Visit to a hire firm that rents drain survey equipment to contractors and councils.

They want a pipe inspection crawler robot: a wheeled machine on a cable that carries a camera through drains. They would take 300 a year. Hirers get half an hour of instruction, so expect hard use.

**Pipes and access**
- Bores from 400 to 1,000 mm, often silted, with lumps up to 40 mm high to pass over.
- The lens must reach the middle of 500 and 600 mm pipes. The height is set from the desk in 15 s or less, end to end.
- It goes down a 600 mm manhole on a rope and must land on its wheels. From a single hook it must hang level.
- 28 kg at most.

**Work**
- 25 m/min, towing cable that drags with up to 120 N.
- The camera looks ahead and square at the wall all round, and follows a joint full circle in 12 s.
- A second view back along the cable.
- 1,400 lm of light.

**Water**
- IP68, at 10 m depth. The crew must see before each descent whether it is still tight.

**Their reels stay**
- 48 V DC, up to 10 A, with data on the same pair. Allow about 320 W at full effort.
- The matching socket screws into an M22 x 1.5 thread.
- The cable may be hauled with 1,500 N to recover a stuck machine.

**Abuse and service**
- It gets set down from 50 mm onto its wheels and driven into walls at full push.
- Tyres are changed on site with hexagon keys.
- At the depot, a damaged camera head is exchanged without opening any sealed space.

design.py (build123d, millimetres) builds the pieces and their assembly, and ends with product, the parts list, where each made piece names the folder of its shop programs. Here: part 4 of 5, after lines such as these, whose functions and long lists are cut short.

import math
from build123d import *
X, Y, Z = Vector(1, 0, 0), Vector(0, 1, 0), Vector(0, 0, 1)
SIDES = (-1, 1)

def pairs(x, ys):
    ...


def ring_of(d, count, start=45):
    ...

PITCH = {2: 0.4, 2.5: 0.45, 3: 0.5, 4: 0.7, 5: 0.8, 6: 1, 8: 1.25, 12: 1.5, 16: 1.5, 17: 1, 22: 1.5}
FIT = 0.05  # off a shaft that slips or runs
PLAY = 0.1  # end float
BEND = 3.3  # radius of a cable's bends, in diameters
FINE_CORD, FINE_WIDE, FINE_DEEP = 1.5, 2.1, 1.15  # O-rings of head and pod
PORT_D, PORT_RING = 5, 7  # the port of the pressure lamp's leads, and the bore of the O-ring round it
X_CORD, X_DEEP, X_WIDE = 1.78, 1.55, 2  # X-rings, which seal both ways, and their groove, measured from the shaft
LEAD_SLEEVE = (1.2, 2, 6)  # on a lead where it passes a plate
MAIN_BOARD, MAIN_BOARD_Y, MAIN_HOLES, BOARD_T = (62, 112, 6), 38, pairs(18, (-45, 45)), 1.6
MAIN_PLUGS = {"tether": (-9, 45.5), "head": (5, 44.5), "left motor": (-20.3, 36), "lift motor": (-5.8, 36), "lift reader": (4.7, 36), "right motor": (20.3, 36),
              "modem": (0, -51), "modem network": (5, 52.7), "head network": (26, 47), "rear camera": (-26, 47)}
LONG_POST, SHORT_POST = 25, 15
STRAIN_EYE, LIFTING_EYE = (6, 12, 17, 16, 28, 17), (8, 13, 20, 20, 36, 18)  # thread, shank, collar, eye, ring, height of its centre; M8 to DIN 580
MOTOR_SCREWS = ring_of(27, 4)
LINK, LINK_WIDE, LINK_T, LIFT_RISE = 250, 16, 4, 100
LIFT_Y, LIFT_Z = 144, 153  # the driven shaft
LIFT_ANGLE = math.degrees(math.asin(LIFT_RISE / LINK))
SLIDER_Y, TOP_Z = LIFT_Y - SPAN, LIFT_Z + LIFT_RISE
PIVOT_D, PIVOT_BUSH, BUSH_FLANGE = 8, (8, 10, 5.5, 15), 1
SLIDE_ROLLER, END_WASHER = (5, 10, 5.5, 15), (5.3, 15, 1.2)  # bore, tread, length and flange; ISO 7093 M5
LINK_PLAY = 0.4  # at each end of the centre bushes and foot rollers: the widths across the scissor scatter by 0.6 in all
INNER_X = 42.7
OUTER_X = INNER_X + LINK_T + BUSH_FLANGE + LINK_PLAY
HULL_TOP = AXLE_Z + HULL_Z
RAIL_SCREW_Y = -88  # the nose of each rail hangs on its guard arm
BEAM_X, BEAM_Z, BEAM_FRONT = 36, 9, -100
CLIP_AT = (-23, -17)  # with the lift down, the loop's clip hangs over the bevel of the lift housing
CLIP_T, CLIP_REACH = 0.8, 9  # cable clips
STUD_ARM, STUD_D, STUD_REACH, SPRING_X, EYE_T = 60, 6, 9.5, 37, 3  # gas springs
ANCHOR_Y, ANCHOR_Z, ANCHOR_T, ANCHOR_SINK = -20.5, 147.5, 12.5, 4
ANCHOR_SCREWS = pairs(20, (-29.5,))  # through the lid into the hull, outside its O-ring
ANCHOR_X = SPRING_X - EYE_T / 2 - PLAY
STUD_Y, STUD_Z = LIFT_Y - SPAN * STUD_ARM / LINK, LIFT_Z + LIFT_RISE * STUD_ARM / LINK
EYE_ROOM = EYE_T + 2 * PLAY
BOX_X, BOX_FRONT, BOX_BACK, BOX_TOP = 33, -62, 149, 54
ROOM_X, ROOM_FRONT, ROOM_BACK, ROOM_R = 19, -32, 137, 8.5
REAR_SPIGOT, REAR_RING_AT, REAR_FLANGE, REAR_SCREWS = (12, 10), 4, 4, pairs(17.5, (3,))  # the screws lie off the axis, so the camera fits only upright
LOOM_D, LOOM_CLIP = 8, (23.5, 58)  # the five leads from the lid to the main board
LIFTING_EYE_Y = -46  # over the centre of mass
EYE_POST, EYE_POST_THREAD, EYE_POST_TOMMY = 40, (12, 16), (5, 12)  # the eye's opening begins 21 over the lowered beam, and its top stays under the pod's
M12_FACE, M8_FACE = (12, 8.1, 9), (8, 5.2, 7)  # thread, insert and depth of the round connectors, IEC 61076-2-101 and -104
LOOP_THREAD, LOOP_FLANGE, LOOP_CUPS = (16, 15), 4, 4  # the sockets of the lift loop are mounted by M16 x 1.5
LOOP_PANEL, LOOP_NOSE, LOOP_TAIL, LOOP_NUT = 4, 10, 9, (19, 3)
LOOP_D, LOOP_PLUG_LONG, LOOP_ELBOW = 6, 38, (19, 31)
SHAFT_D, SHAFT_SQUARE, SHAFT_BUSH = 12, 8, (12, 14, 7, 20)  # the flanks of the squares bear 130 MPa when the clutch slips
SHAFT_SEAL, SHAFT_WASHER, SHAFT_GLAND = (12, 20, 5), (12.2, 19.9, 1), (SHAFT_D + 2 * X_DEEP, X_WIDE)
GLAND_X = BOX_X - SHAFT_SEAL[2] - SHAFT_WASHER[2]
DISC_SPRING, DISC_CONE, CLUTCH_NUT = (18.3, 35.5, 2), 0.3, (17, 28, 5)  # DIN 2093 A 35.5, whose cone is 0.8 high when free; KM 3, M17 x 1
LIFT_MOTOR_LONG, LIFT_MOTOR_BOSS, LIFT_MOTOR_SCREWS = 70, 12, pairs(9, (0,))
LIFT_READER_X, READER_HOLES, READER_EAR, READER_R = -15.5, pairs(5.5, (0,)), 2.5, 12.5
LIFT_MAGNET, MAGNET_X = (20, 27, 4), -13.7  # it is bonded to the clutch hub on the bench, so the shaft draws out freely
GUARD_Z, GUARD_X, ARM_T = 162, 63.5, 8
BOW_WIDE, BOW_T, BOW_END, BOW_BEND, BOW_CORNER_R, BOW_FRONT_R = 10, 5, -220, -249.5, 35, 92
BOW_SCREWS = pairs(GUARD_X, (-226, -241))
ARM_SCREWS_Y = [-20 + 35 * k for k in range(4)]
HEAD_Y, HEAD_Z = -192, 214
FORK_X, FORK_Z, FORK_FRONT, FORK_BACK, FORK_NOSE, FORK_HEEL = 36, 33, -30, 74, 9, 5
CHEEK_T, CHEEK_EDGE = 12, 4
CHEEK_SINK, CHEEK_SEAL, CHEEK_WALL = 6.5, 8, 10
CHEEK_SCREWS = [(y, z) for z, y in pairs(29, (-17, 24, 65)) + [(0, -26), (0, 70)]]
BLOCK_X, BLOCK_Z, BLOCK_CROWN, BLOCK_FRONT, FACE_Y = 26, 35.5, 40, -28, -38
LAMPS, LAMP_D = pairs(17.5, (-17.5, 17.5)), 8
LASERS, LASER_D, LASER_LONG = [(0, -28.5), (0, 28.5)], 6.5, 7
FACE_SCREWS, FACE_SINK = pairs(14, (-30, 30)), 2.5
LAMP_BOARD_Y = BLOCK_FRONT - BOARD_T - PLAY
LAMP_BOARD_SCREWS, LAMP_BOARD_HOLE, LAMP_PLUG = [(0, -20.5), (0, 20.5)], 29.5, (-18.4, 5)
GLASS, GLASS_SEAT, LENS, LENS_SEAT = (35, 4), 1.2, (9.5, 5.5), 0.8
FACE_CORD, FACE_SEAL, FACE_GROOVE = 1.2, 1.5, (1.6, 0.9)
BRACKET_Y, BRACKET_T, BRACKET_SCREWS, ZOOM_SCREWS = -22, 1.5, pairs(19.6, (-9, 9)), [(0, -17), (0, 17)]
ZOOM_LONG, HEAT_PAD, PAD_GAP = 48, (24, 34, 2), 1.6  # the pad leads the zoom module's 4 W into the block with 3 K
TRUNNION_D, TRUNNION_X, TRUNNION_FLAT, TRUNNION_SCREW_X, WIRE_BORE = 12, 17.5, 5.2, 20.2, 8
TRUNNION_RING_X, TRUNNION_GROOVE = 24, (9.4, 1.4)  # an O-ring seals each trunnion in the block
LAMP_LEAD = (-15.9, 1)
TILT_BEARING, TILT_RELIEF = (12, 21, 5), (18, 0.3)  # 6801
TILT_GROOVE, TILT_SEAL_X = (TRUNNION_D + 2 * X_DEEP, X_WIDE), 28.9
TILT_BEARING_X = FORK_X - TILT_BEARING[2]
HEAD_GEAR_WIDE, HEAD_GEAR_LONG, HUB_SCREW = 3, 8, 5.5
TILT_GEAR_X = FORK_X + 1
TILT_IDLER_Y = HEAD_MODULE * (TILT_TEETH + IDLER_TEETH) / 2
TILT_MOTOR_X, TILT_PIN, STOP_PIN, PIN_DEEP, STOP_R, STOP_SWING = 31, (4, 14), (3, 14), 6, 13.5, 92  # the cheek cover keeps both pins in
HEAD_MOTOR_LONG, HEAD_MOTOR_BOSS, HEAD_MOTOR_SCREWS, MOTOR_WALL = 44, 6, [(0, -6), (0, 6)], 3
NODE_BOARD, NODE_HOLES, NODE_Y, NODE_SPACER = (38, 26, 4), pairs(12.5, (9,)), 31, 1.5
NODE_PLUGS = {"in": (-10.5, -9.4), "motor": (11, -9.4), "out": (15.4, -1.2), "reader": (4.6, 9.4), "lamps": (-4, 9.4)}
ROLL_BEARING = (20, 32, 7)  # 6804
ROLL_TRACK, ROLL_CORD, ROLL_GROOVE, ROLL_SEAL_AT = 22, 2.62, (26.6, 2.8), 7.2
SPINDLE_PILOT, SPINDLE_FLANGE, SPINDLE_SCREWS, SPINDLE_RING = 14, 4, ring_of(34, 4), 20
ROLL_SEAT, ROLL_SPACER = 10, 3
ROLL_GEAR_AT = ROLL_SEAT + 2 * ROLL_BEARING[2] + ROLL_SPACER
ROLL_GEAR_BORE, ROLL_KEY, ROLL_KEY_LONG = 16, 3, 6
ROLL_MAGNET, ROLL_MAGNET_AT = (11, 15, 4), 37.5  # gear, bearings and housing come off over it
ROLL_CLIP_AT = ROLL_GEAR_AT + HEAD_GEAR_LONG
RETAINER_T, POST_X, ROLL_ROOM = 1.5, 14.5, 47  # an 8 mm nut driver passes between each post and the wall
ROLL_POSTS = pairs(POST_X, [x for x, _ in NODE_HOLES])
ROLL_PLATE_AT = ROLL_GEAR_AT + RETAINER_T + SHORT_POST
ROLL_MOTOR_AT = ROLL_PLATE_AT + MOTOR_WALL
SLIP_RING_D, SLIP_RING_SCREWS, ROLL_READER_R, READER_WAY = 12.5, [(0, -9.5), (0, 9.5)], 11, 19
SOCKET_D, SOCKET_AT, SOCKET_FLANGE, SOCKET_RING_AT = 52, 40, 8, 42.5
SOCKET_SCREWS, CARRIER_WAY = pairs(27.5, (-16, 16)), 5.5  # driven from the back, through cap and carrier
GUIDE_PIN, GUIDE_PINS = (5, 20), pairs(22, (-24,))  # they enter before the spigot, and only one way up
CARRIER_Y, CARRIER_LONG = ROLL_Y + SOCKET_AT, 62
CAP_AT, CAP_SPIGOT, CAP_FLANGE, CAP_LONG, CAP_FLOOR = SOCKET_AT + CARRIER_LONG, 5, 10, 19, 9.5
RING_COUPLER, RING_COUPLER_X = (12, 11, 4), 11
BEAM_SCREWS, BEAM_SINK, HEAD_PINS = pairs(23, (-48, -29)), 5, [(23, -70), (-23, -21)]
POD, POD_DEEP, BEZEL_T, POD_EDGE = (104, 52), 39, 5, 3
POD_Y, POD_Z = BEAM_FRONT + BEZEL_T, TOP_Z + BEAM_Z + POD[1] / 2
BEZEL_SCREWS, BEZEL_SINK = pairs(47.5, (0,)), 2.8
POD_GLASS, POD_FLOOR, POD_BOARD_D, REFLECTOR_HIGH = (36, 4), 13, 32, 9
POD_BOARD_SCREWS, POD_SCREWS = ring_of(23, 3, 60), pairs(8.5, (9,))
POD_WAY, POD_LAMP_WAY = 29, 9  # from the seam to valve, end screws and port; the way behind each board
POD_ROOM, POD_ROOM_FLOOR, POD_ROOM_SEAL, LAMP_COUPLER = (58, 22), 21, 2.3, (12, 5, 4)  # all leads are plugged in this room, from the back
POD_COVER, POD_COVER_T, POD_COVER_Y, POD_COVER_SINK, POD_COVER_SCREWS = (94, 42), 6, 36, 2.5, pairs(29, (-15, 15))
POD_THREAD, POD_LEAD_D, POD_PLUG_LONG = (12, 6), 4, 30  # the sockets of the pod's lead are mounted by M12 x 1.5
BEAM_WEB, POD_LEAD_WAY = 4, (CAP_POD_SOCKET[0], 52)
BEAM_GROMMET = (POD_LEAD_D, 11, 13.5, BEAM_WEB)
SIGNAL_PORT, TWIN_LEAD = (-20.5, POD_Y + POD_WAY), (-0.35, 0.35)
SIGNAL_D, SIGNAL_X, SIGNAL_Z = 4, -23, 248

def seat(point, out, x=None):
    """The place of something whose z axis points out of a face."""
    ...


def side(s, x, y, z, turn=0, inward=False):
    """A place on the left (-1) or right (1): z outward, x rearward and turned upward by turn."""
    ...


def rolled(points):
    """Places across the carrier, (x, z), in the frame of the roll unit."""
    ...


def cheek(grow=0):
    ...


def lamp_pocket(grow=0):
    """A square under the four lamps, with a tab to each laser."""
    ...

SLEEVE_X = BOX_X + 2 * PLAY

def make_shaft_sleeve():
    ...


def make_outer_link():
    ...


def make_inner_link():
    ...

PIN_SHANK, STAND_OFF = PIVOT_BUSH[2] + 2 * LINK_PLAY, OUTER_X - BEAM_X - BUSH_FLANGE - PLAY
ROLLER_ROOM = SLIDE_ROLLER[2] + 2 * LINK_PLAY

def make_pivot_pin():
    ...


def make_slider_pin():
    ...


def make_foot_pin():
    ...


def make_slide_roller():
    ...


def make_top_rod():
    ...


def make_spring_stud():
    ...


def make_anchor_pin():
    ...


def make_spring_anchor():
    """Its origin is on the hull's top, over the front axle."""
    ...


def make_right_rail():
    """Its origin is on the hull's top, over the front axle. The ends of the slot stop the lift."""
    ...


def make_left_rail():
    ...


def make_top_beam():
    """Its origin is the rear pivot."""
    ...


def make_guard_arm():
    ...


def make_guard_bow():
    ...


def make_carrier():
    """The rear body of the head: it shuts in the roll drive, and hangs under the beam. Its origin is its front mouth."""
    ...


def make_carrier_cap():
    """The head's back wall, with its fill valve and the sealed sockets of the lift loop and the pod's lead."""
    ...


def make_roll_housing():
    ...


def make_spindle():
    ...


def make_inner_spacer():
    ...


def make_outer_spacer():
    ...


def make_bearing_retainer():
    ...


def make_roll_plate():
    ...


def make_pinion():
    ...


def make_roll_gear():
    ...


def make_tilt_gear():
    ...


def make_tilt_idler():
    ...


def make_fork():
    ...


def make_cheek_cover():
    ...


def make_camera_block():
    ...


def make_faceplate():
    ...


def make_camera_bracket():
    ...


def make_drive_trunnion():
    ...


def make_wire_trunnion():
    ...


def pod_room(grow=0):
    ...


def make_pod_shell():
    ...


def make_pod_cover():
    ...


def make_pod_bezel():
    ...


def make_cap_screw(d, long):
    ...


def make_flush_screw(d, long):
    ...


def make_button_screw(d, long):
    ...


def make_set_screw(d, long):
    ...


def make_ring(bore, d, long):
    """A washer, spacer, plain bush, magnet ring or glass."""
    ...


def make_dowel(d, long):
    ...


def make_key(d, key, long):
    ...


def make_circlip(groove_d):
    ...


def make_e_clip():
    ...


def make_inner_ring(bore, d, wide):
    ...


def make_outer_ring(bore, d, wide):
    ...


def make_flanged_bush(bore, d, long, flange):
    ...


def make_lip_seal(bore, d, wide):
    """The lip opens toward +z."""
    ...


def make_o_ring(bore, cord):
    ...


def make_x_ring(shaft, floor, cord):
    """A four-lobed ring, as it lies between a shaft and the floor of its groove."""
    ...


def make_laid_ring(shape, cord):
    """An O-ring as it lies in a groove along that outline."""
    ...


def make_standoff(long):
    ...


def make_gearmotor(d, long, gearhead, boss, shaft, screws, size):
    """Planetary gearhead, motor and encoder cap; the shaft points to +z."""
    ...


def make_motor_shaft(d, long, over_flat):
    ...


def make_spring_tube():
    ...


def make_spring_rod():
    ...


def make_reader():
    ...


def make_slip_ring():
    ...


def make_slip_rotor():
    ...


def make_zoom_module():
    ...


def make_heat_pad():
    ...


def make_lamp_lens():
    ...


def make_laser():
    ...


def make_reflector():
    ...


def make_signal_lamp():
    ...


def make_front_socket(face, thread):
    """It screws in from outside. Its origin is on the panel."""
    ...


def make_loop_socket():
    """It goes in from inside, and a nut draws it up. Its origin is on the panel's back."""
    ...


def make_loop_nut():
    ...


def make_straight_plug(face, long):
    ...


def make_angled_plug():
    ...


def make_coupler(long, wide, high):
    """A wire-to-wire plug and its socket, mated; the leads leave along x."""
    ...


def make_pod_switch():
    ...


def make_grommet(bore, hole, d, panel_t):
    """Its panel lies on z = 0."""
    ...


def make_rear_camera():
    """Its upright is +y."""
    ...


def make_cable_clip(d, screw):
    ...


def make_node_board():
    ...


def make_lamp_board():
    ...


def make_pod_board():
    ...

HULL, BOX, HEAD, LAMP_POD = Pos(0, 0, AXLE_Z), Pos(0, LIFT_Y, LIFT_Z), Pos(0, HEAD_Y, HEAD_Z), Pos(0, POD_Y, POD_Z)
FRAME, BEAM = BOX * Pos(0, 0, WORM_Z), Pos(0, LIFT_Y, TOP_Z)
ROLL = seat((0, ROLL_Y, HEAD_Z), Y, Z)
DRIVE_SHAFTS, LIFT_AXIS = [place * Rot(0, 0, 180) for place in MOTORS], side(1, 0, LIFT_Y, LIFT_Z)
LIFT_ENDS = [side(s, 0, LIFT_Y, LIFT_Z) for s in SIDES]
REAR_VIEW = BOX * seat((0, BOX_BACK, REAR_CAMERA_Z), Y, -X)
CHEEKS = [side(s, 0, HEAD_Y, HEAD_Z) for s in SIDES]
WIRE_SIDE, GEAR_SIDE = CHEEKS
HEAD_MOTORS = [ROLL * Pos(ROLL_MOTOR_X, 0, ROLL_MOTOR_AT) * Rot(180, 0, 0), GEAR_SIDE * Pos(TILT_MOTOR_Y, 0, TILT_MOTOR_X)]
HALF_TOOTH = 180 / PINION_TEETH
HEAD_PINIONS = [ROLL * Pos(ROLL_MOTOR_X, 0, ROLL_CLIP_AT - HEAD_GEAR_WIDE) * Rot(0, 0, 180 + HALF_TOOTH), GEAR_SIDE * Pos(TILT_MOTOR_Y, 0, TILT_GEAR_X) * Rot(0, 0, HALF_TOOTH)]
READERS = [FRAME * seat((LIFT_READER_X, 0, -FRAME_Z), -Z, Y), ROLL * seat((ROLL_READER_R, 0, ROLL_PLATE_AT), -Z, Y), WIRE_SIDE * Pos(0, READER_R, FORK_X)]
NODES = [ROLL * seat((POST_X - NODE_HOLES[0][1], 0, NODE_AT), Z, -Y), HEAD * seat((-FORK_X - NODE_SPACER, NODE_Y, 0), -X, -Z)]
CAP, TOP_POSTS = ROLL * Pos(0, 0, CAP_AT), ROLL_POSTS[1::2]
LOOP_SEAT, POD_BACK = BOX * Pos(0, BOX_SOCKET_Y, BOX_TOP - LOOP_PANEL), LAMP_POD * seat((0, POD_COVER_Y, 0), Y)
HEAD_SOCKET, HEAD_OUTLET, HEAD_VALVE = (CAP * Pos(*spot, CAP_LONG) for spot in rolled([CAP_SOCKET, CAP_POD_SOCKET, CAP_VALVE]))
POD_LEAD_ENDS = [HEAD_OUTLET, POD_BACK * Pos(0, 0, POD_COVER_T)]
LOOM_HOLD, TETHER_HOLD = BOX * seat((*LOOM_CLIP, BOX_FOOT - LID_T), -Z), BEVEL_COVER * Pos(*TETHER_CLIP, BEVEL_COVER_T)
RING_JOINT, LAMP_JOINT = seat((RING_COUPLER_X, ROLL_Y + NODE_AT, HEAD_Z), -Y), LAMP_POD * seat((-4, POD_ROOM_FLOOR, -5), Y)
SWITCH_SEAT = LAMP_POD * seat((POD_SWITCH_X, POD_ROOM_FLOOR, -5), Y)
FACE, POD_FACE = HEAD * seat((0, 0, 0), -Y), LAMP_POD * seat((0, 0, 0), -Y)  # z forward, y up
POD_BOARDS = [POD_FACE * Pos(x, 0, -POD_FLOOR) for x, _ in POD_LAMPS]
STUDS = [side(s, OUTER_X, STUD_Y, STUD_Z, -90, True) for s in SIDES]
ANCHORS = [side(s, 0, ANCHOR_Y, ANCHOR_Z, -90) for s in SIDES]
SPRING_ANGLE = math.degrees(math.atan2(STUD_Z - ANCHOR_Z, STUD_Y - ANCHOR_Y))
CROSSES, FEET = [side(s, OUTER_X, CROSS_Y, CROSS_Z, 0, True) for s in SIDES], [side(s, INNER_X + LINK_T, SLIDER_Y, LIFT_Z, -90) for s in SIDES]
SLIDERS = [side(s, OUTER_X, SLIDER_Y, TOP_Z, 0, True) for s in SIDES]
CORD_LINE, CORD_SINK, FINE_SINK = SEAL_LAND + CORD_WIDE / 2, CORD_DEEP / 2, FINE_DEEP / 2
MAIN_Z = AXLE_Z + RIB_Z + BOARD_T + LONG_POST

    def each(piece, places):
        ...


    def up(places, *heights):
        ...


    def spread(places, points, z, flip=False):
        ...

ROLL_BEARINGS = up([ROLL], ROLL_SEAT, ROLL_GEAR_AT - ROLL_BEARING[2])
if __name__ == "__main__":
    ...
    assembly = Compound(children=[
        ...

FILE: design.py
        LIFT_AXIS * Pos(0, 0, MAGNET_X - LIFT_MAGNET[2]) * make_ring(*LIFT_MAGNET),  # Lift encoder ring-1
        *each(make_reader(), READERS),  # Encoder reader
        *each(make_cap_screw(2, 5), spread(READERS, READER_HOLES, READER_EAR)),  # Reader screw
        *each(make_flanged_bush(*SHAFT_BUSH), [side(s, ROOM_X - BUSH_FLANGE, LIFT_Y, LIFT_Z) for s in SIDES]),  # Lift shaft bush
        *each(make_x_ring(SHAFT_D, SHAFT_GLAND[0], X_CORD), up(LIFT_ENDS, GLAND_X - X_WIDE / 2)),  # Lift gas seal
        *each(make_ring(*SHAFT_WASHER), up(LIFT_ENDS, GLAND_X)),  # Gland washer
        *each(make_lip_seal(*SHAFT_SEAL), up(LIFT_ENDS, BOX_X - SHAFT_SEAL[2])),  # Lift shaft seal
        *each(make_shaft_sleeve(), [side(s, SLEEVE_X, LIFT_Y, LIFT_Z) for s in SIDES]),  # Shaft sleeve
        REAR_VIEW * Pos(0, 0, -REAR_RING_AT) * make_o_ring(9.5, FINE_CORD),  # Rear camera seal-1
        REAR_VIEW * make_rear_camera(),  # Rear camera-1
        *each(make_cap_screw(3, 10), spread([REAR_VIEW], REAR_SCREWS, REAR_FLANGE)),  # Rear camera screw
        LOOP_SEAT * make_loop_socket(),  # Loop socket-1
        LOOP_SEAT * Pos(0, 0, LOOP_PANEL) * make_loop_nut(),  # Loop socket nut-1
        LOOP_SEAT * Pos(0, 0, LOOP_NOSE) * make_angled_plug(),  # Angled loop plug-1
        HEAD_SOCKET * Pos(0, 0, LOOP_FLANGE) * make_straight_plug(M12_FACE, LOOP_PLUG_LONG),  # Straight loop plug-1

        *each(make_outer_link(), [side(s, OUTER_X, LIFT_Y, LIFT_Z, 180 - LIFT_ANGLE) for s in SIDES]),  # Outer link
        *each(make_ring(*END_WASHER), [side(s, OUTER_X + LINK_T, LIFT_Y, LIFT_Z) for s in SIDES] + up(FEET, ROLLER_ROOM)),  # End washer
        *each(make_button_screw(5, 10), [side(s, OUTER_X + LINK_T + END_WASHER[2], LIFT_Y, LIFT_Z) for s in SIDES]),  # End screw
        *each(make_inner_link(), [side(s, INNER_X, SLIDER_Y, LIFT_Z, LIFT_ANGLE) for s in SIDES]),  # Inner link
        *each(make_pivot_pin(), CROSSES),  # Pivot pin
        *each(make_button_screw(4, 10), spread(CROSSES, [(0, 0)], -LINK_T, True)),  # Centre pivot screw
        *each(make_foot_pin(), up(FEET, -LINK_T)),  # Foot pin
        *each(make_slider_pin(), SLIDERS),  # Slider pin
        *each(make_slide_roller(), up(FEET, LINK_PLAY) + up(SLIDERS, STAND_OFF)),  # Slide roller
        side(1, 0, LIFT_Y, TOP_Z) * make_top_rod(),  # Top rod-1
        *each(make_button_screw(5, 10), [side(s, x + LINK_T, y, TOP_Z) for x, y in ((OUTER_X, SLIDER_Y), (INNER_X, LIFT_Y)) for s in SIDES]),  # Link screw
        *each(make_flanged_bush(*PIVOT_BUSH), up(CROSSES, LINK_PLAY) + [side(s, INNER_X - PLAY, LIFT_Y, TOP_Z, 0, True) for s in SIDES]),  # Pivot bush
        Pos(0, 0, HULL_TOP) * make_left_rail(),  # Left rail-1
        Pos(0, 0, HULL_TOP) * make_right_rail(),  # Right rail-1
        Pos(0, 0, HULL_TOP) * make_spring_anchor(),  # Spring anchor-1
        *each(make_cap_screw(4, 20), spread([Pos()], ANCHOR_SCREWS, HULL_TOP + ANCHOR_T - ANCHOR_SINK)),  # Anchor screw

        ANCHORS[1] * make_anchor_pin(),  # Anchor pin-1
        *each(make_spring_stud(), STUDS),  # Spring stud
        *each(make_button_screw(4, 10), spread(STUDS, [(0, 0)], -LINK_T, True)),  # Stud screw
        *each(make_e_clip(), up(STUDS, STUD_REACH + EYE_ROOM) + up(ANCHORS, ANCHOR_X + EYE_ROOM) + up(FEET, ROLLER_ROOM + END_WASHER[2])),  # Stud clip
        *each(make_spring_tube(), [side(s, SPRING_X, ANCHOR_Y, ANCHOR_Z, SPRING_ANGLE) for s in SIDES]),  # Gas spring tube
        *each(make_spring_rod(), [side(s, SPRING_X, STUD_Y, STUD_Z, 180 + SPRING_ANGLE) for s in SIDES]),  # Gas spring rod
        BEAM * make_top_beam(),  # Top beam-1
        BEAM * seat((*CLIP_AT, -BEAM_Z), -Z) * make_cable_clip(LOOP_D, 4),  # Cable clip-1
        BEAM * seat((*CLIP_AT, -BEAM_Z - 2 * CLIP_T), -Z) * make_button_screw(4, 8),  # Clip screw-1
        seat((SIGNAL_X, BEAM_FRONT, SIGNAL_Z), -Y) * make_signal_lamp(),  # Pressure lamp-1
        Pos(*POD_LEAD_WAY, TOP_Z + BEAM_Z - BEAM_WEB) * make_grommet(*BEAM_GROMMET),  # Beam grommet-1

        *each(make_guard_arm(), [seat((s * GUARD_X - ARM_T / 2, 0, 0), X) for s in SIDES]),  # Guard arm
        *each(make_button_screw(4, 30), spread([Pos()], pairs(GUARD_X, ARM_SCREWS_Y), GUARD_Z)),  # Arm screw
        *each(make_button_screw(4, 10), spread([Pos()], pairs(GUARD_X, (RAIL_SCREW_Y,)), HULL_TOP, True)),  # Rail screw
        Pos(0, 0, GUARD_Z - BOW_T) * make_guard_bow(),  # Guard bow-1
        *each(make_flush_screw(4, 12), spread([Pos()], BOW_SCREWS, GUARD_Z)),  # Bow screw

        Pos(0, CARRIER_Y, HEAD_Z) * make_carrier(),  # Head carrier-1
        CAP * make_carrier_cap(),  # Carrier cap-1
        HEAD_SOCKET * make_front_socket(M12_FACE, LOOP_THREAD),  # Head socket-1
        *each(make_front_socket(M8_FACE, POD_THREAD), POD_LEAD_ENDS),  # Pod lead socket
        *each(make_straight_plug(M8_FACE, POD_PLUG_LONG), up(POD_LEAD_ENDS, LOOP_FLANGE)),  # Pod lead plug
        RING_JOINT * make_coupler(*RING_COUPLER),  # Slip ring connector-1
        *each(make_cap_screw(4, 20), spread([Pos()], BEAM_SCREWS, TOP_Z + BEAM_Z - BEAM_SINK) + spread([Pos(0, POD_Y, 0)], POD_SCREWS, TOP_Z - BEAM_Z + BEAM_SINK, True)),  # Beam screw
        Pos(*SIGNAL_PORT, TOP_Z + BEAM_Z - FINE_SINK) * make_o_ring(PORT_RING, FINE_CORD),  # Port O-ring-1
        ROLL * make_roll_housing(),  # Roll housing-1
        *each(make_o_ring(49.5, FINE_CORD), up([ROLL], SOCKET_RING_AT, CAP_AT - CAP_SPIGOT / 2)),  # Socket O-ring
        *each(make_cap_screw(4, 80), spread([CAP], rolled(SOCKET_SCREWS), CAP_FLANGE)),  # Socket screw
        *each(make_dowel(*GUIDE_PIN), spread([ROLL], rolled(GUIDE_PINS), SOCKET_AT - SOCKET_FLANGE) + spread([Pos()], HEAD_PINS, TOP_Z - BEAM_Z - SOCKET_FLANGE)),  # Guide pin
        ROLL * make_spindle(),  # Roll spindle-1
        ROLL * Pos(0, 0, -FINE_SINK) * make_o_ring(SPINDLE_RING, FINE_CORD),  # Spindle O-ring-1
        *each(make_flush_screw(3, 10), spread([ROLL], SPINDLE_SCREWS, SPINDLE_FLANGE)),  # Spindle screw
        ROLL * Pos(0, 0, ROLL_SEAL_AT) * make_x_ring(ROLL_TRACK, ROLL_GROOVE[0], ROLL_CORD),  # Roll seal-1
        *each(make_inner_ring(*ROLL_BEARING), ROLL_BEARINGS),  # Roll bearing inner ring
        *each(make_outer_ring(*ROLL_BEARING), ROLL_BEARINGS),  # Roll bearing outer ring
        ROLL * Pos(0, 0, ROLL_SEAT + ROLL_BEARING[2]) * make_inner_spacer(),  # Inner spacer-1
        ROLL * Pos(0, 0, ROLL_SEAT + ROLL_BEARING[2]) * make_outer_spacer(),  # Outer spacer-1
        ROLL * Pos(0, 0, ROLL_GEAR_AT) * make_bearing_retainer(),  # Bearing retainer-1
        *each(make_standoff(SHORT_POST), spread([ROLL], ROLL_POSTS, ROLL_GEAR_AT + RETAINER_T)),  # Short standoff
        ROLL * Pos(0, 0, ROLL_GEAR_AT + HEAD_GEAR_LONG / 2) * make_key(ROLL_GEAR_BORE, ROLL_KEY, ROLL_KEY_LONG),  # Roll key-1
        ROLL * Pos(0, 0, ROLL_CLIP_AT) * Rot(180, 0, 0) * make_roll_gear(),  # Roll gear-1
        ROLL * Pos(0, 0, ROLL_CLIP_AT) * make_circlip(15.2),  # Spindle circlip-1
        ROLL * Pos(0, 0, ROLL_MAGNET_AT) * make_ring(*ROLL_MAGNET),  # Roll encoder ring-1
        WIRE_SIDE * Pos(0, 0, TILT_GEAR_X) * make_ring(TRUNNION_D + FIT, 18, 4),  # Head encoder ring-1
        ROLL * Pos(0, 0, ROLL_PLATE_AT) * make_roll_plate(),  # Roll motor plate-1
        ROLL * Pos(0, 0, ROLL_MOTOR_AT) * make_slip_ring(),  # Slip ring stator-1
        ROLL * Pos(0, 0, ROLL_MOTOR_AT) * make_slip_rotor(),  # Slip ring rotor-1
        *each(make_cap_screw(2, 4), spread([ROLL], SLIP_RING_SCREWS, ROLL_MOTOR_AT + 1.5)),  # Slip ring screw
        *each(make_gearmotor(16, HEAD_MOTOR_LONG, 20, HEAD_MOTOR_BOSS, 3, HEAD_MOTOR_SCREWS, 2), HEAD_MOTORS),  # Head motor
        *each(make_motor_shaft(3, 14, 2.5), [p * Rot(0, 0, a) for p, a in zip(HEAD_MOTORS, (180 - HALF_TOOTH, HALF_TOOTH))]),  # Head motor shaft
        *each(make_cap_screw(2, 6), spread(HEAD_MOTORS, HEAD_MOTOR_SCREWS, MOTOR_WALL)),  # Head motor screw
        *each(make_pinion(), HEAD_PINIONS),  # Head pinion
        *each(make_set_screw(2, 3), [p * seat((4, 0, HUB_SCREW), X) for p in HEAD_PINIONS]),  # Pinion set screw
        *each(make_node_board(), NODES),  # Node board
        *each(make_ring(3.2, 6, NODE_SPACER), spread(NODES[1:], NODE_HOLES, -NODE_SPACER)),  # Board spacer
        *each(make_ring(*LEAD_SLEEVE), [ROLL * Pos(READER_WAY, 0, ROLL_PLATE_AT - 0.3), FACE * Pos(*LAMP_LEAD, -BRACKET_Y - 2.5)]),  # Lead sleeve

        HEAD * make_fork(),  # Fork-1
        *each(make_cheek_cover(), up(CHEEKS, FORK_X)),  # Cheek cover
        *each(make_laid_ring(cheek(-CHEEK_SEAL), FINE_CORD), up(CHEEKS, FORK_X + FINE_SINK)),  # Cheek O-ring
        *each(make_cap_screw(2.5, 10), spread(CHEEKS, CHEEK_SCREWS, FORK_X + CHEEK_T - CHEEK_SINK)),  # Cheek screw
        *each(make_x_ring(TRUNNION_D, TILT_GROOVE[0], X_CORD), up(CHEEKS, TILT_SEAL_X)),  # Tilt seal
        *each(make_inner_ring(*TILT_BEARING), up(CHEEKS, TILT_BEARING_X)),  # Tilt bearing inner ring
        *each(make_outer_ring(*TILT_BEARING), up(CHEEKS, TILT_BEARING_X)),  # Tilt bearing outer ring
        WIRE_SIDE * make_wire_trunnion(),  # Wire trunnion-1
        GEAR_SIDE * make_drive_trunnion(),  # Drive trunnion-1
        *each(make_o_ring(9.2, 1), up(CHEEKS, TRUNNION_RING_X)),  # Trunnion O-ring
        GEAR_SIDE * Pos(0, 0, TILT_GEAR_X) * make_tilt_gear(),  # Tilt gear-1
        GEAR_SIDE * Pos(TILT_IDLER_Y, 0, TILT_GEAR_X) * make_tilt_idler(),  # Tilt idler-1
        GEAR_SIDE * Pos(TILT_IDLER_Y, 0, FORK_X - PIN_DEEP) * make_dowel(*TILT_PIN),  # Tilt idler pin-1
        GEAR_SIDE * Pos(STOP_R, 0, FORK_X - PIN_DEEP) * make_dowel(*STOP_PIN),  # Tilt stop pin-1
        HEAD * make_camera_block(),  # Camera block-1
        FACE * Pos(0, 0, -BRACKET_Y) * make_camera_bracket(),  # Camera bracket-1
        FACE * Pos(0, 0, -BRACKET_Y) * make_zoom_module(),  # Zoom camera-1
        FACE * Pos(0, 0, -BRACKET_Y - ZOOM_LONG - PAD_GAP) * make_heat_pad(),  # Thermal pad-1
        *each(make_cap_screw(2, 5), spread([FACE], BRACKET_SCREWS + ZOOM_SCREWS, BRACKET_T - BRACKET_Y) + spread([FACE], LAMP_BOARD_SCREWS, -LAMP_BOARD_Y - BOARD_T, True)),  # Camera screw
        HEAD * make_faceplate(),  # Faceplate-1
        FACE * Pos(0, 0, -BLOCK_FRONT - FACE_GROOVE[1] / 2) * make_laid_ring(lamp_pocket(FACE_SEAL), FACE_CORD),  # Faceplate O-ring-1
        *each(make_cap_screw(2.5, 12), spread([FACE], FACE_SCREWS, -FACE_Y - FACE_SINK)),  # Faceplate screw
        FACE * Pos(0, 0, -LAMP_BOARD_Y) * make_ring(0, *GLASS),  # Window-1
        FACE * Pos(0, 0, GLASS[1] + GLASS_SEAT / 2 - LAMP_BOARD_Y) * make_o_ring(GLASS[0] - 2 * FINE_CORD, FINE_CORD),  # Window O-ring-1
        *each(make_lamp_lens(), spread([FACE], LAMPS, -LAMP_BOARD_Y)),  # Lamp lens
        *each(make_o_ring(7.5, 1), spread([FACE], LAMPS, LENS[1] + LENS_SEAT / 2 - LAMP_BOARD_Y)),  # Lens O-ring
        FACE * Pos(0, 0, -LAMP_BOARD_Y - BOARD_T) * make_lamp_board(),  # Head lamp board-1
        *each(make_laser(), spread([FACE], LASERS, -FACE_Y)),  # Laser

        LAMP_POD * make_pod_shell(),  # Pod shell-1
        LAMP_POD * make_pod_bezel(),  # Pod bezel-1
        *each(make_cap_screw(2.5, 8), spread([POD_FACE], BEZEL_SCREWS, BEZEL_T - BEZEL_SINK)),  # Bezel screw
        *each(make_pod_board(), POD_BOARDS),  # Pod lamp board
        *each(make_cap_screw(2, 5), spread(POD_BOARDS, POD_BOARD_SCREWS, BOARD_T)),  # Pod board screw
        *each(make_reflector(), up(POD_BOARDS, BOARD_T)),  # Reflector
        *each(make_o_ring(35.5, FINE_CORD), up(POD_BOARDS, POD_FLOOR - FINE_WIDE / 2)),  # Pod O-ring
        *each(make_ring(0, *POD_GLASS), up(POD_BOARDS, POD_FLOOR - FINE_WIDE)),  # Pod glass
        *each(make_button_screw(6, 6), [side(s, POD[0] / 2, POD_Y + POD_WAY, POD_Z) for s in SIDES]),  # Pod plug
        POD_BACK * make_pod_cover(),  # Pod cover-1
        POD_BACK * Pos(0, 0, -FINE_SINK) * make_laid_ring(pod_room(POD_ROOM_SEAL), FINE_CORD),  # Pod cover O-ring-1
        *each(make_cap_screw(2.5, 8), spread([POD_BACK], POD_COVER_SCREWS, POD_COVER_T - POD_COVER_SINK)),  # Pod cover screw
        LAMP_JOINT * make_coupler(*LAMP_COUPLER),  # Pod connector-1
        SWITCH_SEAT * make_pod_switch(),  # Pod pressure switch-1
    ])

    def copies(name, first, last=None):
        """Copies 1 to first, or first to last."""
        return [f"{name}-{k}" for k in (range(first, last + 1) if last else range(1, first + 1))]

    def bearing(name, k):
        return [f"{name} bearing inner ring-{k}", f"{name} bearing outer ring-{k}"]

    def made(material, finish, *names):
        return {name: {"folder": name.lower().replace(" ", "_"), "material": material, "finish": finish} for name in names}

    def stainless(standard):
        return {"bought": standard, "material": "stainless steel 304", "finish": "stainless steel"}

    def unit(name, material, finish, grams, *threads):
        return {"bought": name, "material": material, "finish": finish, "grams": grams, **({"threads": list(threads)} if threads else {})}

    def male(d, long, pitch=None):
        return {"male": True, "d": d, "pitch": pitch or PITCH[d], "from": [0, 0, 0], "to": [0, 0, -long]}

    def female(d, points, deep, z=0, pitch=None):
        return [{"male": False, "d": d, "pitch": pitch or PITCH[d], "from": [x, y, z], "to": [x, y, z - deep]} for x, y in points]

    def o_ring(size):
        return {"bought": f"ORING {size}", "material": "rubber NBR"}

    def nitrile(name, grams):
        return unit(name, "rubber NBR", "black rubber", grams)

    def hinge(name, on, at, axis, **more):
        return {"name": name, "type": "hinge", "on": on, "moves": name, "at": at, "axis": axis, **more}

    def put(names, way, travel=30):
        return {"put": [names] if isinstance(names, str) else names, "from": way, "travel": travel}

    def guide(names, *moves):
        return {"put": [names] if isinstance(names, str) else names, "path": list(moves)}

    def group(name, first, *steps):
        return {"group": name, "steps": [{"put": [first] if isinstance(first, str) else first}, *steps]}

    def cable(d, *route):
        """A cable round the corners of a route; a name in it is the body that carries the corners after it."""
        corners = []
        for item in route:
            if isinstance(item, str):
                body = item
            else:
                corners.append((body, Vector(item)))
        ways = [(b - a).normalized() for (_, a), (_, b) in zip(corners, corners[1:])]
        through = [[*corners[0], ways[0]]]
        for (body, corner), before, after in zip(corners[1:], ways, ways[1:]):
            lead = BEND * d * math.tan(math.radians(before.get_angle(after)) / 2)
            through += [[body, corner - before * lead, before], [body, corner + after * lead, after]] if lead > 0.01 else [[body, corner, after]]
        return {"d": d, "finish": "black rubber", "through": [*through, [*corners[-1], ways[-1]]]}

    def from_main(plug, level):
        """Up from a plug of the main board to the level at which its lead runs."""
        x, y = MAIN_PLUGS[plug]
        return "hull", (x, MAIN_BOARD_Y + y, MAIN_Z + BOARD_T), (x, MAIN_BOARD_Y + y, level)

    def through_clip(place, d, x=0, z=0, reach=10):
        """Rearward through a clip for that diameter, so far off its middle."""
        middle = (place * Pos(-CLIP_REACH, 0, d / 2 + CLIP_T)).position
        return [middle + (x, s * reach, z) for s in SIDES]

    def in_loom(k):
        """One of the loom's five leads: its spare length sags beside the worm guard, then it passes the clip."""
        x, z = ring_of(4.9, 5, 18)[k]
        return (19 + x, 122, 129 + z), (25 + x, 147, 121 + z), (20 + x, 172, 126 + z), *through_clip(LOOM_HOLD, LOOM_D, x, z)

    def spare_turn(d, start, end, y0, y1):
        """A lead's spare length, laid round the roll axis behind the node board."""
        angles = [math.radians(start + (end - start) * k / 5) for k in range(6)]
        return [(d / 2 * math.cos(a), y0 + (y1 - y0) * k / 5, HEAD_Z + d / 2 * math.sin(a)) for k, a in enumerate(angles)]

    def at_node(k, plug):
        return (NODES[k] * Pos(*NODE_PLUGS[plug], BOARD_T + 1.4)).position

    ALLOY, RED, GREY, BLACK, STEEL = "aluminium 6061-T6", "#b01e36 anodised aluminium", "#77726e anodised aluminium", "#2b2b30 anodised aluminium", "stainless steel"
    HAND, OUT = ("left", "right"), (-X, X)
    COVERS = ("Left cover-1", "Right cover-1")
    WHEELS = [f"{hand} {place} wheel" for place in ("front", "middle", "rear") for hand in HAND]
    AXLE_NAMES = [f"{place} axle-{k}" for place in ("Front", "Middle", "Rear") for k in (1, 2)]
    IDLER_NAMES = [f"{hand} {place} idler" for place in ("front", "rear") for hand in HAND]
    LARGE = (0, 1, 4, 5)  # the axles with large wheels
    DRIVE_MOTOR = "planetary gear motor 32 mm, 48 V, 75 W, 105:1, 102 rpm, 5.3 N m, 8 N m peak, keyed shaft, encoder"
    LIFT_MOTOR = "planetary gear motor 22 mm, 12 V, 15 W, 300:1, 35 rpm, 0.8 N m"
    HEAD_MOTOR = "planetary gear motor 16 mm, 12 V, 3 W, 455:1, 18 rpm, 0.25 N m, slip clutch at 0.3 N m"
    GAS_SPRING, SLIP_RING = "stainless gas spring with eyes 3/8, stroke 50, length 157, 50 N", "capsule slip ring 12.5 mm, 12 ways, 2 A, rotor with drive lugs"
    ROLLER, PRESSURE_SEAL = "cylindrical roller bearing NJ 202 E, 15 x 35 x 11, C0 10.2 kN", "type TCV, 3 bar, nbr, stainless spring"
    POTTED = "keyed, potted leads, gas-tight and IP68 unmated"

    pieces = {
        **made(ALLOY, RED, "Hull", "Left cover", "Right cover", "Lift housing", "Head carrier", "Carrier cap", "Roll housing", "Fork", "Cheek cover", "Camera block", "Faceplate"),
        **made(ALLOY, GREY, "Pod shell", "Pod bezel", "Pod cover", "Rim", "Small rim", "Lid"),
        **made(ALLOY, BLACK, "Seal carrier", "Left rail", "Right rail", "Top beam", "Spring anchor"),
        **made(ALLOY, "aluminium", "Motor mount", "Drive motor plate", "Worm frame", "Lift motor plate", "Roll motor plate", "Inner spacer", "Outer spacer"),
        **made("aluminium 5052-H32", "aluminium", "Camera bracket", "Bevel cover"),
        **made("PA12", "white plastic", "Worm guard"),
        **made("stainless steel 303", STEEL, "Wheel hub", "Wheel spacer", "Pivot pin", "Foot pin", "Slider pin", "Top rod", "Spring stud", "Anchor pin", "Clutch hub", "Head pinion", "Eye post"),
        **made("stainless steel 316", STEEL, "Lift shaft", "Roll spindle", "Drive trunnion", "Wire trunnion"),  # they turn at 7 rpm at most, so their seal tracks stay soft
        **made("stainless steel 420", STEEL, "Front axle", "Rear axle"),
        "Middle axle": {"folder": "front_axle", "material": "stainless steel 420", "finish": STEEL},
        **made("stainless steel 304", STEEL, "Guard arm", "Clutch plate", "Bearing retainer"),
        **made("stainless steel 420", STEEL, "Guard bow"),
        **made("stainless steel 304", "#3a3a40 paint", "Outer link", "Inner link"),
        **made("alloy steel 42CrMo4", "blackened steel", "Axle gear", "Idler gear", "Idler pin", "Worm", "Bevel pinion"),
        **made("phosphor bronze", "bronze", "Tilt idler"),
        **made("brass C360", "brass", "Roll gear", "Tilt gear"),
        **made("acetal (POM)", "black plastic", "Shaft sleeve", "Slide roller"),
        **made("rubber NBR", "black rubber", "Tyre", "Small tyre"),
        **made("FR4", "green plastic", "Main board", "Node board"),
        **made("FR4", "white plastic", "Head lamp board", "Pod lamp board"),  # filled vias and copper planes spread the heat; they lie on their housings in heat paste
        **{name: stainless(standard) for standard, names in {
            "ISO4762 M2x4": ["Slip ring screw"], "ISO4762 M2x5": ["Reader screw", "Camera screw", "Pod board screw"], "ISO4762 M2x6": ["Head motor screw"],
            "ISO4762 M2.5x8": ["Bezel screw", "Pod cover screw"], "ISO4762 M2.5x10": ["Cheek screw"], "ISO4762 M2.5x12": ["Faceplate screw"], "ISO4762 M3x12": ["Plate screw"],
            "ISO4762 M4x12": ["Cover screw", "Deck screw", "Frame screw", "Drive plate screw"], "ISO4762 M4x16": ["Mount screw"], "ISO4762 M4x20": ["Beam screw", "Anchor screw"],
            "ISO4762 M4x80": ["Socket screw"], "ISO7380 M6x16": ["Small wheel screw"], "ISO4762 M3x10": ["Rear camera screw"], "ISO7380 M3x5": ["Loom clip screw"],
            "ISO4762 M5x35": ["Wheel screw"], "ISO4762 M6x40": ["Axle bolt"], "ISO10642 M2x8": ["Lift motor screw"], "ISO10642 M3x10": ["Carrier screw", "Spindle screw"],
            "ISO10642 M4x12": ["Lid screw", "Bow screw"], "ISO7380 M3x8": ["Board screw", "Bevel cover screw"], "ISO10642 M3x8": ["Drive motor screw"],
            "ISO7380 M4x8": ["Clip screw"], "ISO7380 M4x10": ["Centre pivot screw", "Stud screw", "Rail screw"], "ISO7380 M4x30": ["Arm screw"], "ISO7380 M5x10": ["End screw", "Link screw"],
            "ISO7380 M6x6": ["Pod plug"], "ISO4026 M2x3": ["Pinion set screw"], "ISO4026 M3x4": ["Set screw"],
            "ISO7380 M3x6": ["Pinion screw", "Worm guard screw"], "DIN6799 3.2": ["Stud clip"], "ISO2338 5x20": ["Guide pin"], "ISO2338 4x12": ["Mount dowel"],
            "ISO2338 5x26": ["Cross pin"], "ISO2338 4x14": ["Tilt idler pin"]}.items() for name in names},
        **{f"{name} bearing {ring} ring": {"bought": f"BEARING {size}"} for name, size in (("Pinion", 6903), ("Tail", 6802), ("Worm", 608), ("Roll", 6804), ("Tilt", 6801)) for ring in ("inner", "outer")},
        **{f"{name} bearing {ring} ring": unit(ROLLER, "bearing steel 100Cr6", "steel", grams) for name in ("Axle", "Wheel") for ring, grams in (("inner", 13), ("outer", 36))},
        "Carrier O-ring": o_ring("36x1"), "Port O-ring": o_ring("7x1.5"), "Socket O-ring": o_ring("49.5x1.5"), "Spindle O-ring": o_ring("20x1.5"),
        "Window O-ring": o_ring("32x1.5"), "Lens O-ring": o_ring("7.5x1"), "Pod O-ring": o_ring("35.5x1.5"), "Trunnion O-ring": nitrile("O-ring 9 x 1, NBR 70", 0.03),
        "Cover O-ring": nitrile("O-ring 252 x 2, NBR 70", 3.1), "Lid O-ring": nitrile("O-ring 240 x 2, NBR 70", 2.9),
        "Lift housing O-ring": nitrile("O-ring 142 x 2, NBR 70", 1.7), "Cheek O-ring": nitrile("O-ring 81 x 1.5, NBR 70", 0.6),
        "Faceplate O-ring": nitrile("O-ring 64 x 1.2, NBR 70", 0.3), "Pod cover O-ring": nitrile("O-ring 48 x 1.5, NBR 70", 0.35), "Rear camera seal": o_ring("9.5x1.5"),
        "Axle seal": nitrile(f"high-pressure rotary shaft seal 15 x 25 x 6, {PRESSURE_SEAL}", 4.5),
        "Lift shaft seal": nitrile(f"high-pressure rotary shaft seal 12 x 20 x 5, {PRESSURE_SEAL}", 2.4),
        "Axle gas seal": nitrile("X-ring seal 15.6 x 1.78, NBR 80, 10 bar turning", 0.18), "Lift gas seal": nitrile("X-ring seal 12.42 x 1.78, NBR 80, 10 bar turning", 0.15),
        "Hub wiper": nitrile("X-ring seal 29.87 x 1.78, NBR 70", 0.33), "Gland washer": unit("PTFE washer 12.2 x 20 x 1", "PTFE", "white plastic", 0.4),
        "Tether grommet": nitrile("split rubber grommet, bore 4, hole 6.4, panel 1.5", 0.3), "Beam grommet": nitrile("split rubber grommet, bore 4, hole 11, panel 4", 1.1),
        "Roll seal": nitrile("X-ring seal 21.89 x 2.62, NBR 80", 0.5), "Tilt seal": nitrile("X-ring seal 12.42 x 1.78, NBR 80", 0.15),
        "Axle washer": unit("heavy washer DIN 7349 M6, 6.4 x 17 x 3, A2", "stainless steel 304", STEEL, 4.6),
        "Thermal pad": unit("soft thermal gap pad 24 x 34 x 2, 3 W/mK, self-adhesive", "silicone", "grey plastic", 4),
        "End washer": unit("large washer ISO 7093 M5, A2", "stainless steel 304", STEEL, 1.5),
        "Bonded seal": unit("bonded seal washer M4, 4.1 x 7.2 x 1", "stainless steel 304", STEEL, 0.2),
        "Valve seal": unit("bonded seal M8, 8.7 x 14 x 1, nitrile, 400 bar", "stainless steel 304", STEEL, 0.6),
        "Axle shim": unit("shim ring DIN 988 25 x 35 x 0.3", "steel", "steel", 1), "Worm shim": unit("shim ring DIN 988 16 x 22 x 0.3", "steel", "steel", 0.4),
        "Pinion washer": unit("large washer ISO 7093 M3, A2", "stainless steel 304", STEEL, 0.35),
        "Pinion key": unit("parallel key DIN6885 B 3 x 3 x 16, bright key steel", "steel C45", "steel", 1.1),
        "Tilt stop pin": unit("hardened dowel pin 3 m6 x 14, steel, ISO 8734", "steel", "steel", 0.75),
        "Clutch spring": unit("disc spring DIN 2093 A, 35.5 x 18.3 x 2, 5190 N", "spring steel", "blackened steel", 11.4),
        "Clutch nut": unit("slotted lock nut KM 3, M17 x 1", "steel", "steel", 13, *female(CLUTCH_NUT[0], [(0, 0)], CLUTCH_NUT[2], CLUTCH_NUT[2])),
        "Lead sleeve": unit("silicone cable sleeve 1.2 x 2 x 6", "silicone", "black rubber", 0.02),
        "Axle key": unit("parallel key DIN6885 B 5 x 5 x 10, bright key steel", "steel C45", "steel", 2),
        "Hub key": unit("parallel key DIN6885 B 5 x 5 x 12, stainless", "stainless steel 316", STEEL, 2.4),
        "Small wheel key": unit("parallel key DIN6885 B 5 x 5 x 16, stainless", "stainless steel 316", STEEL, 3.2),
        "Roll key": unit("parallel key DIN6885 A 3 x 3 x 6, stainless", "stainless steel 316", STEEL, 0.4),
        "Axle circlip": {**unit("shaft circlip DIN 471 15 x 1, groove 14.3 x 1.1", "spring steel", "blackened steel", 0.7), "flexible": True},
        "Spindle circlip": {**unit("shaft circlip DIN 471 16 x 1, groove 15.2 x 1.1", "spring steel", "blackened steel", 0.7), "flexible": True},
        "Idler bush": unit("sintered bronze bush 8 x 12 x 12", "sintered bronze", "bronze", 5),
        "Pivot bush": unit("dry-running acetal copolymer flange bearing 8/10/15 x 5.5, low swell, for use under water", "acetal (POM)", "dark grey plastic", 0.4),
        "Lift shaft bush": unit("dry-running polymer flange bearing 12/14/20 x 7", "PA6", "dark grey plastic", 0.7),
        "Cable clip": unit("thin-band nylon cable clamp for 6 mm, hole 4.5", "PA6", "black plastic", 0.4),
        "Loom clip": unit("thin-band nylon cable clamp for 8 mm, hole 3.4", "PA6", "black plastic", 0.5),
        "Tether lead clip": unit("thin-band nylon cable clamp for 3.5 mm, hole 3.4", "PA6", "black plastic", 0.3),
        "Board spacer": unit("nylon spacer 3.2 x 6 x 1.5", "PA6", "white plastic", 0.04),
        "Long standoff": unit("hexagon standoff M3 x 25, male and female", "brass", "brass", 4.3, male(3, 6), *female(3, [(0, 0)], 8, LONG_POST)),
        "Short standoff": unit("hexagon standoff M3 x 15, male and female", "brass", "brass", 2.6, male(3, 6), *female(3, [(0, 0)], 8, SHORT_POST)),
        "Drive motor": unit(DRIVE_MOTOR, "steel", "zinc steel", 490, *female(3, MOTOR_SCREWS, 6)),
        "Drive motor shaft": unit(DRIVE_MOTOR, "steel", "steel", 12),
        "Lift motor": unit(LIFT_MOTOR, "steel", "zinc steel", 140, *female(2, LIFT_MOTOR_SCREWS, 4)), "Lift motor shaft": unit(LIFT_MOTOR, "steel", "steel", 2.5),
        "Head motor": unit(HEAD_MOTOR, "steel", "zinc steel", 48, *female(2, HEAD_MOTOR_SCREWS, 4)), "Head motor shaft": unit(HEAD_MOTOR, "steel", "steel", 1.2),
        "Bevel wheel": unit("stock bevel gear, module 1.5, 30 teeth, bore 15 with keyway, hardened", "steel", "steel", 80),
        "Worm wheel": unit("stock throated worm wheel, module 1, 50 teeth, for a 14 mm right-hand worm, face 8, bore 22, CuSn12", "phosphor bronze", "bronze", 115),
        "Gas spring tube": unit(GAS_SPRING, "stainless steel 316", STEEL, 16), "Gas spring rod": unit(GAS_SPRING, "stainless steel 316", "chrome", 6),
        "Slip ring stator": unit(SLIP_RING, "PC", "black plastic", 6), "Slip ring rotor": unit(SLIP_RING, "PC", "black plastic", 2),
        "Lift encoder ring": unit("magnetic encoder ring 27, bore 20", "ferrite", "dark grey plastic", 5),
        "Roll encoder ring": unit("magnetic encoder ring 15, bore 11", "ferrite", "dark grey plastic", 1.6),
        "Head encoder ring": unit("magnetic encoder ring 18, bore 12", "ferrite", "dark grey plastic", 2.7),
        "Encoder reader": unit("magnetic encoder reader, off-axis, absolute 12 bit, 3.3 V", "PC", "black plastic", 0.8),
        "Zoom camera": unit("network zoom camera module, 1920 x 1080, 10x, metal case, 12 V 4 W", "aluminium", "#16181c plastic", 85, *female(2, ZOOM_SCREWS, 4)),
        "Rear camera": unit("sealed rear-view camera with lamps, two-hole flange, 12 mm spigot, IP68, 12 V 2 W", "aluminium", BLACK, 24),
        "Modem": unit("power-line modem module with network switch, inclinometer and pressure sensor, 12 V 3 W", "aluminium", "zinc steel", 70),
        "Laser": unit("red laser module 6.5 x 7, 650 nm, class 2, 3 V 20 mA, sealed", "brass", "#ff7a55 plastic", 1),
        "Pressure lamp": unit("sealed green LED indicator 4 mm, 12 V 10 mA", "PC", "#45e060 plastic", 0.3),
        "Window": unit("sapphire window 35 x 4", "glass", "clear", 15), "Pod glass": unit("toughened glass disc 36 x 4", "glass", "clear", 10),
        "Lamp lens": unit("frosted LED collimator lens 9.5 mm", "acrylic", "white plastic", 0.5),
        "Reflector": unit("triple LED reflector 33 mm", "aluminium", "#d8d8b0 plastic", 2.5),
        "Tether socket": unit("underwater bulkhead power socket M22 x 1.5, 48 V DC 10 A, 6 pins, keyed, with face seal", "stainless steel 316", STEEL, 95, male(22, 12)),
        "Strain eye": unit("marine ring bolt M6 x 12, eye 16, stainless A2", "stainless steel 304", STEEL, 26, male(6, 12)),
        "Lifting eye": unit("lifting ring bolt M8 x 13, eye 20, 140 kg, stainless A2", "stainless steel 304", STEEL, 47, male(*LIFTING_EYE[:2])),
        "Fill valve": unit("flush nitrogen fill valve M8 with sealing cap", "stainless steel 316", "#4a4644 paint", 7, male(8, 8)),
        "Relief valve": unit("pressure relief valve M8, opens at 0.7 bar, tight to 10 bar from outside", "stainless steel 316", STEEL, 12, male(8, 8)),
        # The O-rings under the sockets and in their mouths are not drawn, nor are their keys and pins
        "Loop socket": unit(f"sealed panel socket M12 A, 12 pins, rear mount M16 x 1.5 with flats, 30 V, 1.5 A a pin, {POTTED}", "brass", "nickel-plated", 21,
                            male(LOOP_THREAD[0], -LOOP_NOSE), *female(12, [(0, 0)], M12_FACE[2], LOOP_NOSE, 1)),
        "Loop socket nut": unit("thin panel nut M16x1.5, hexagon 19, brass", "brass", "nickel-plated", 2.8, *female(LOOP_THREAD[0], [(0, 0)], LOOP_NUT[1], LOOP_NUT[1])),

        "Head socket": unit(f"sealed panel socket M12 A, 12 pins, front mount M16 x 1.5, 30 V, 1.5 A a pin, {POTTED}", "brass", "nickel-plated", 22,
                            male(*LOOP_THREAD), *female(12, [(0, 0)], M12_FACE[2], LOOP_FLANGE, 1)),
        "Pod lead socket": unit(f"sealed panel socket M8 A, 4 pins, front mount M12 x 1.5, 30 V, 3 A a pin, {POTTED}", "brass", "nickel-plated", 9,
                                male(*POD_THREAD), *female(8, [(0, 0)], M8_FACE[2], LOOP_FLANGE, 1)),
        **{f"{form.title()} loop plug": unit(f"sealed moulded cable plug M12 A, 12 pins, keyed, {form}, 30 V, 1.5 A a pin, IP68", "PA6", "black plastic", 14, male(12, 8.5, 1))
           for form in ("angled", "straight")},
        "Pod lead plug": unit("sealed moulded cable plug M8 A, 4 pins, keyed, straight, 30 V, 3 A a pin, IP68", "PA6", "black plastic", 5, male(8, 6.5, 1)),
        "Slip ring connector": unit("wire-to-wire connector pair, 8 ways, 1.25 mm, keyed, 1 A a way", "PA6", "white plastic", 0.6),
        "Pod connector": unit("wire-to-wire connector pair, 2 ways, 1.25 mm, keyed, 1 A a way", "PA6", "white plastic", 0.25),
        "Pod pressure switch": unit("absolute pressure switch module 9 x 6 x 4, closes above 1.15 bar, 12 V 20 mA, two leads in and two out", "PC", "black plastic", 0.4),
    }
    pieces["Eye post"]["threads"] = [male(*EYE_POST_THREAD)]
    pieces["Lift housing"]["threads"] = female(EYE_POST_THREAD[0], [(0, LIFTING_EYE_Y)], EYE_POST_THREAD[1] + 2, BOX_TOP)

    bodies = {"hull": ["Hull-1"]}
    # Dowels (m6), sleeves and the rubber jackets of lip seals are drawn at their nominal sizes, without their interference
    # Every screw, and the clutch nut, is set with medium threadlocker; the joins do not list it
    joins = []
    for k, (wheel, axle) in enumerate(zip(WHEELS, AXLE_NAMES), 1):
        pressed = [f"{name}-{k}" for name in ("Axle gear", "Axle bearing inner ring", "Wheel bearing inner ring")]
        bodies[wheel] = [axle, f"Axle key-{k}", *pressed]
        joins += [[copy, axle, "press"] for copy in pressed] + [[f"Axle seal-{k}", f"Seal carrier-{k}", "press"]]
    for k, n in enumerate(LARGE, 1):
        bodies[WHEELS[n]] += [f"{name}-{k}" for name in ("Hub key", "Wheel hub", "Wheel spacer", "Rim", "Tyre", "Axle washer", "Axle bolt")]
        bodies[WHEELS[n]] += copies("Wheel screw", 4 * k - 3, 4 * k)
        bodies[IDLER_NAMES[k - 1]] = [f"Idler gear-{k}", f"Idler bush-{k}"]
        joins += [[f"Tyre-{k}", f"Rim-{k}", "overmould"], [f"Idler bush-{k}", f"Idler gear-{k}", "press"], [f"Idler pin-{k}", "Hull-1", "press"]]
    for k, hand in enumerate(HAND, 1):
        trunnion, pinion = ("Wire trunnion-1", "Drive trunnion-1")[k - 1], f"Bevel pinion-{k}"
        bodies[f"{hand} middle wheel"] += [f"{name}-{k}" for name in ("Small wheel key", "Small rim", "Small tyre", "Small wheel screw")] + [f"Axle washer-{k + 4}"]
        bodies[f"{hand} rear wheel"] += [f"Bevel wheel-{k}", f"Axle circlip-{k}", f"Hub key-{k + 4}"]
        bodies[f"{hand} motor"] = [f"{name}-{k}" for name in ("Drive motor shaft", "Pinion key", "Bevel pinion", "Pinion bearing inner ring", "Tail bearing inner ring")]
        bodies[f"{hand} spring tube"], bodies[f"{hand} spring rod"] = [f"Gas spring tube-{k}"], [f"Gas spring rod-{k}"]
        joins += [[f"Small tyre-{k}", f"Small rim-{k}", "overmould"], [f"Axle circlip-{k}", f"Rear axle-{k}", "snap"]]
        joins += [[a, b, "press"] for a, b in (
            (f"Lift shaft bush-{k}", "Lift housing-1"), (f"Lift shaft seal-{k}", "Lift housing-1"), (f"Mount dowel-{k}", "Motor mount-1"), (f"Guide pin-{k + 2}", "Head carrier-1"),
            (f"Pivot bush-{k}", f"Inner link-{k}"), (f"Foot pin-{k}", f"Inner link-{k}"), (f"Pivot bush-{k + 2}", "Top beam-1"), (f"Guide pin-{k}", "Roll housing-1"),
            *[(f"{name} bearing inner ring-{k}", shaft) for name, shaft in (("Pinion", pinion), ("Tail", pinion), ("Worm", "Worm-1"), ("Roll", "Roll spindle-1"), ("Tilt", trunnion))])]
        joins += [[f"Stud clip-{k}", f"Spring stud-{k}", "snap"], [f"Stud clip-{k + 2}", "Anchor pin-1", "snap"], [f"Stud clip-{k + 4}", f"Foot pin-{k}", "snap"],
                  [f"Reflector-{k}", f"Pod lamp board-{k}", "glue"]]
        joins += [[f"Laser-{k}", "Faceplate-1", "glue"], [f"Pod plug-{k}", "Pod shell-1", "glue"]]  # sealant
    joins += [["Cross pin-1", "Lift shaft-1", "press"], ["Tilt idler pin-1", "Fork-1", "press"], ["Tilt stop pin-1", "Fork-1", "press"],
              ["Spindle circlip-1", "Roll spindle-1", "snap"], ["Roll encoder ring-1", "Roll spindle-1", "glue"], ["Thermal pad-1", "Zoom camera-1", "glue"],
              ["Lift encoder ring-1", "Clutch hub-1", "glue"], ["Head encoder ring-1", "Wire trunnion-1", "glue"], ["Pressure lamp-1", "Top beam-1", "glue"]]
    joins += [["Slip ring connector-1", "Node board-1", "glue"], ["Pod connector-1", "Pod shell-1", "glue"]]  # the socket half of each, on a spot of silicone
    joins += [["Pod pressure switch-1", "Pod shell-1", "glue"]]  # silicone too, clear of its gas port
    # Window and lenses are held down on their O-rings while epoxy sets round them, so the lamp board bears no water pressure
    joins += [[optic, "Faceplate-1", "glue"] for optic in ("Window-1", *copies("Lamp lens", 4))]
    bodies.update({
        # The worm wheel turns with the lift only until its clutch slips
        "lift": ["Lift shaft-1", "Worm wheel-1", "Clutch hub-1", "Clutch plate-1", "Clutch spring-1", "Clutch nut-1", "Cross pin-1", "Lift encoder ring-1",
                 *copies("End washer", 2), *copies("End screw", 2), *copies("Slide roller", 3, 4),
                 *[copy for name in ("Outer link", "Shaft sleeve", "Pivot pin", "Centre pivot screw", "Slider pin", "Link screw", "Spring stud", "Stud screw", "Stud clip") for copy in copies(name, 2)]],
        "worm": ["Worm-1", "Lift motor shaft-1", "Set screw-1", *copies("Worm bearing inner ring", 2)],
        "inner links": [*copies("Inner link", 2), "Top rod-1", *copies("Link screw", 3, 4), *copies("End washer", 3, 4), *copies("Stud clip", 5, 6),
                        *copies("Foot pin", 2), *copies("Slide roller", 2), *copies("Pivot bush", 2)],
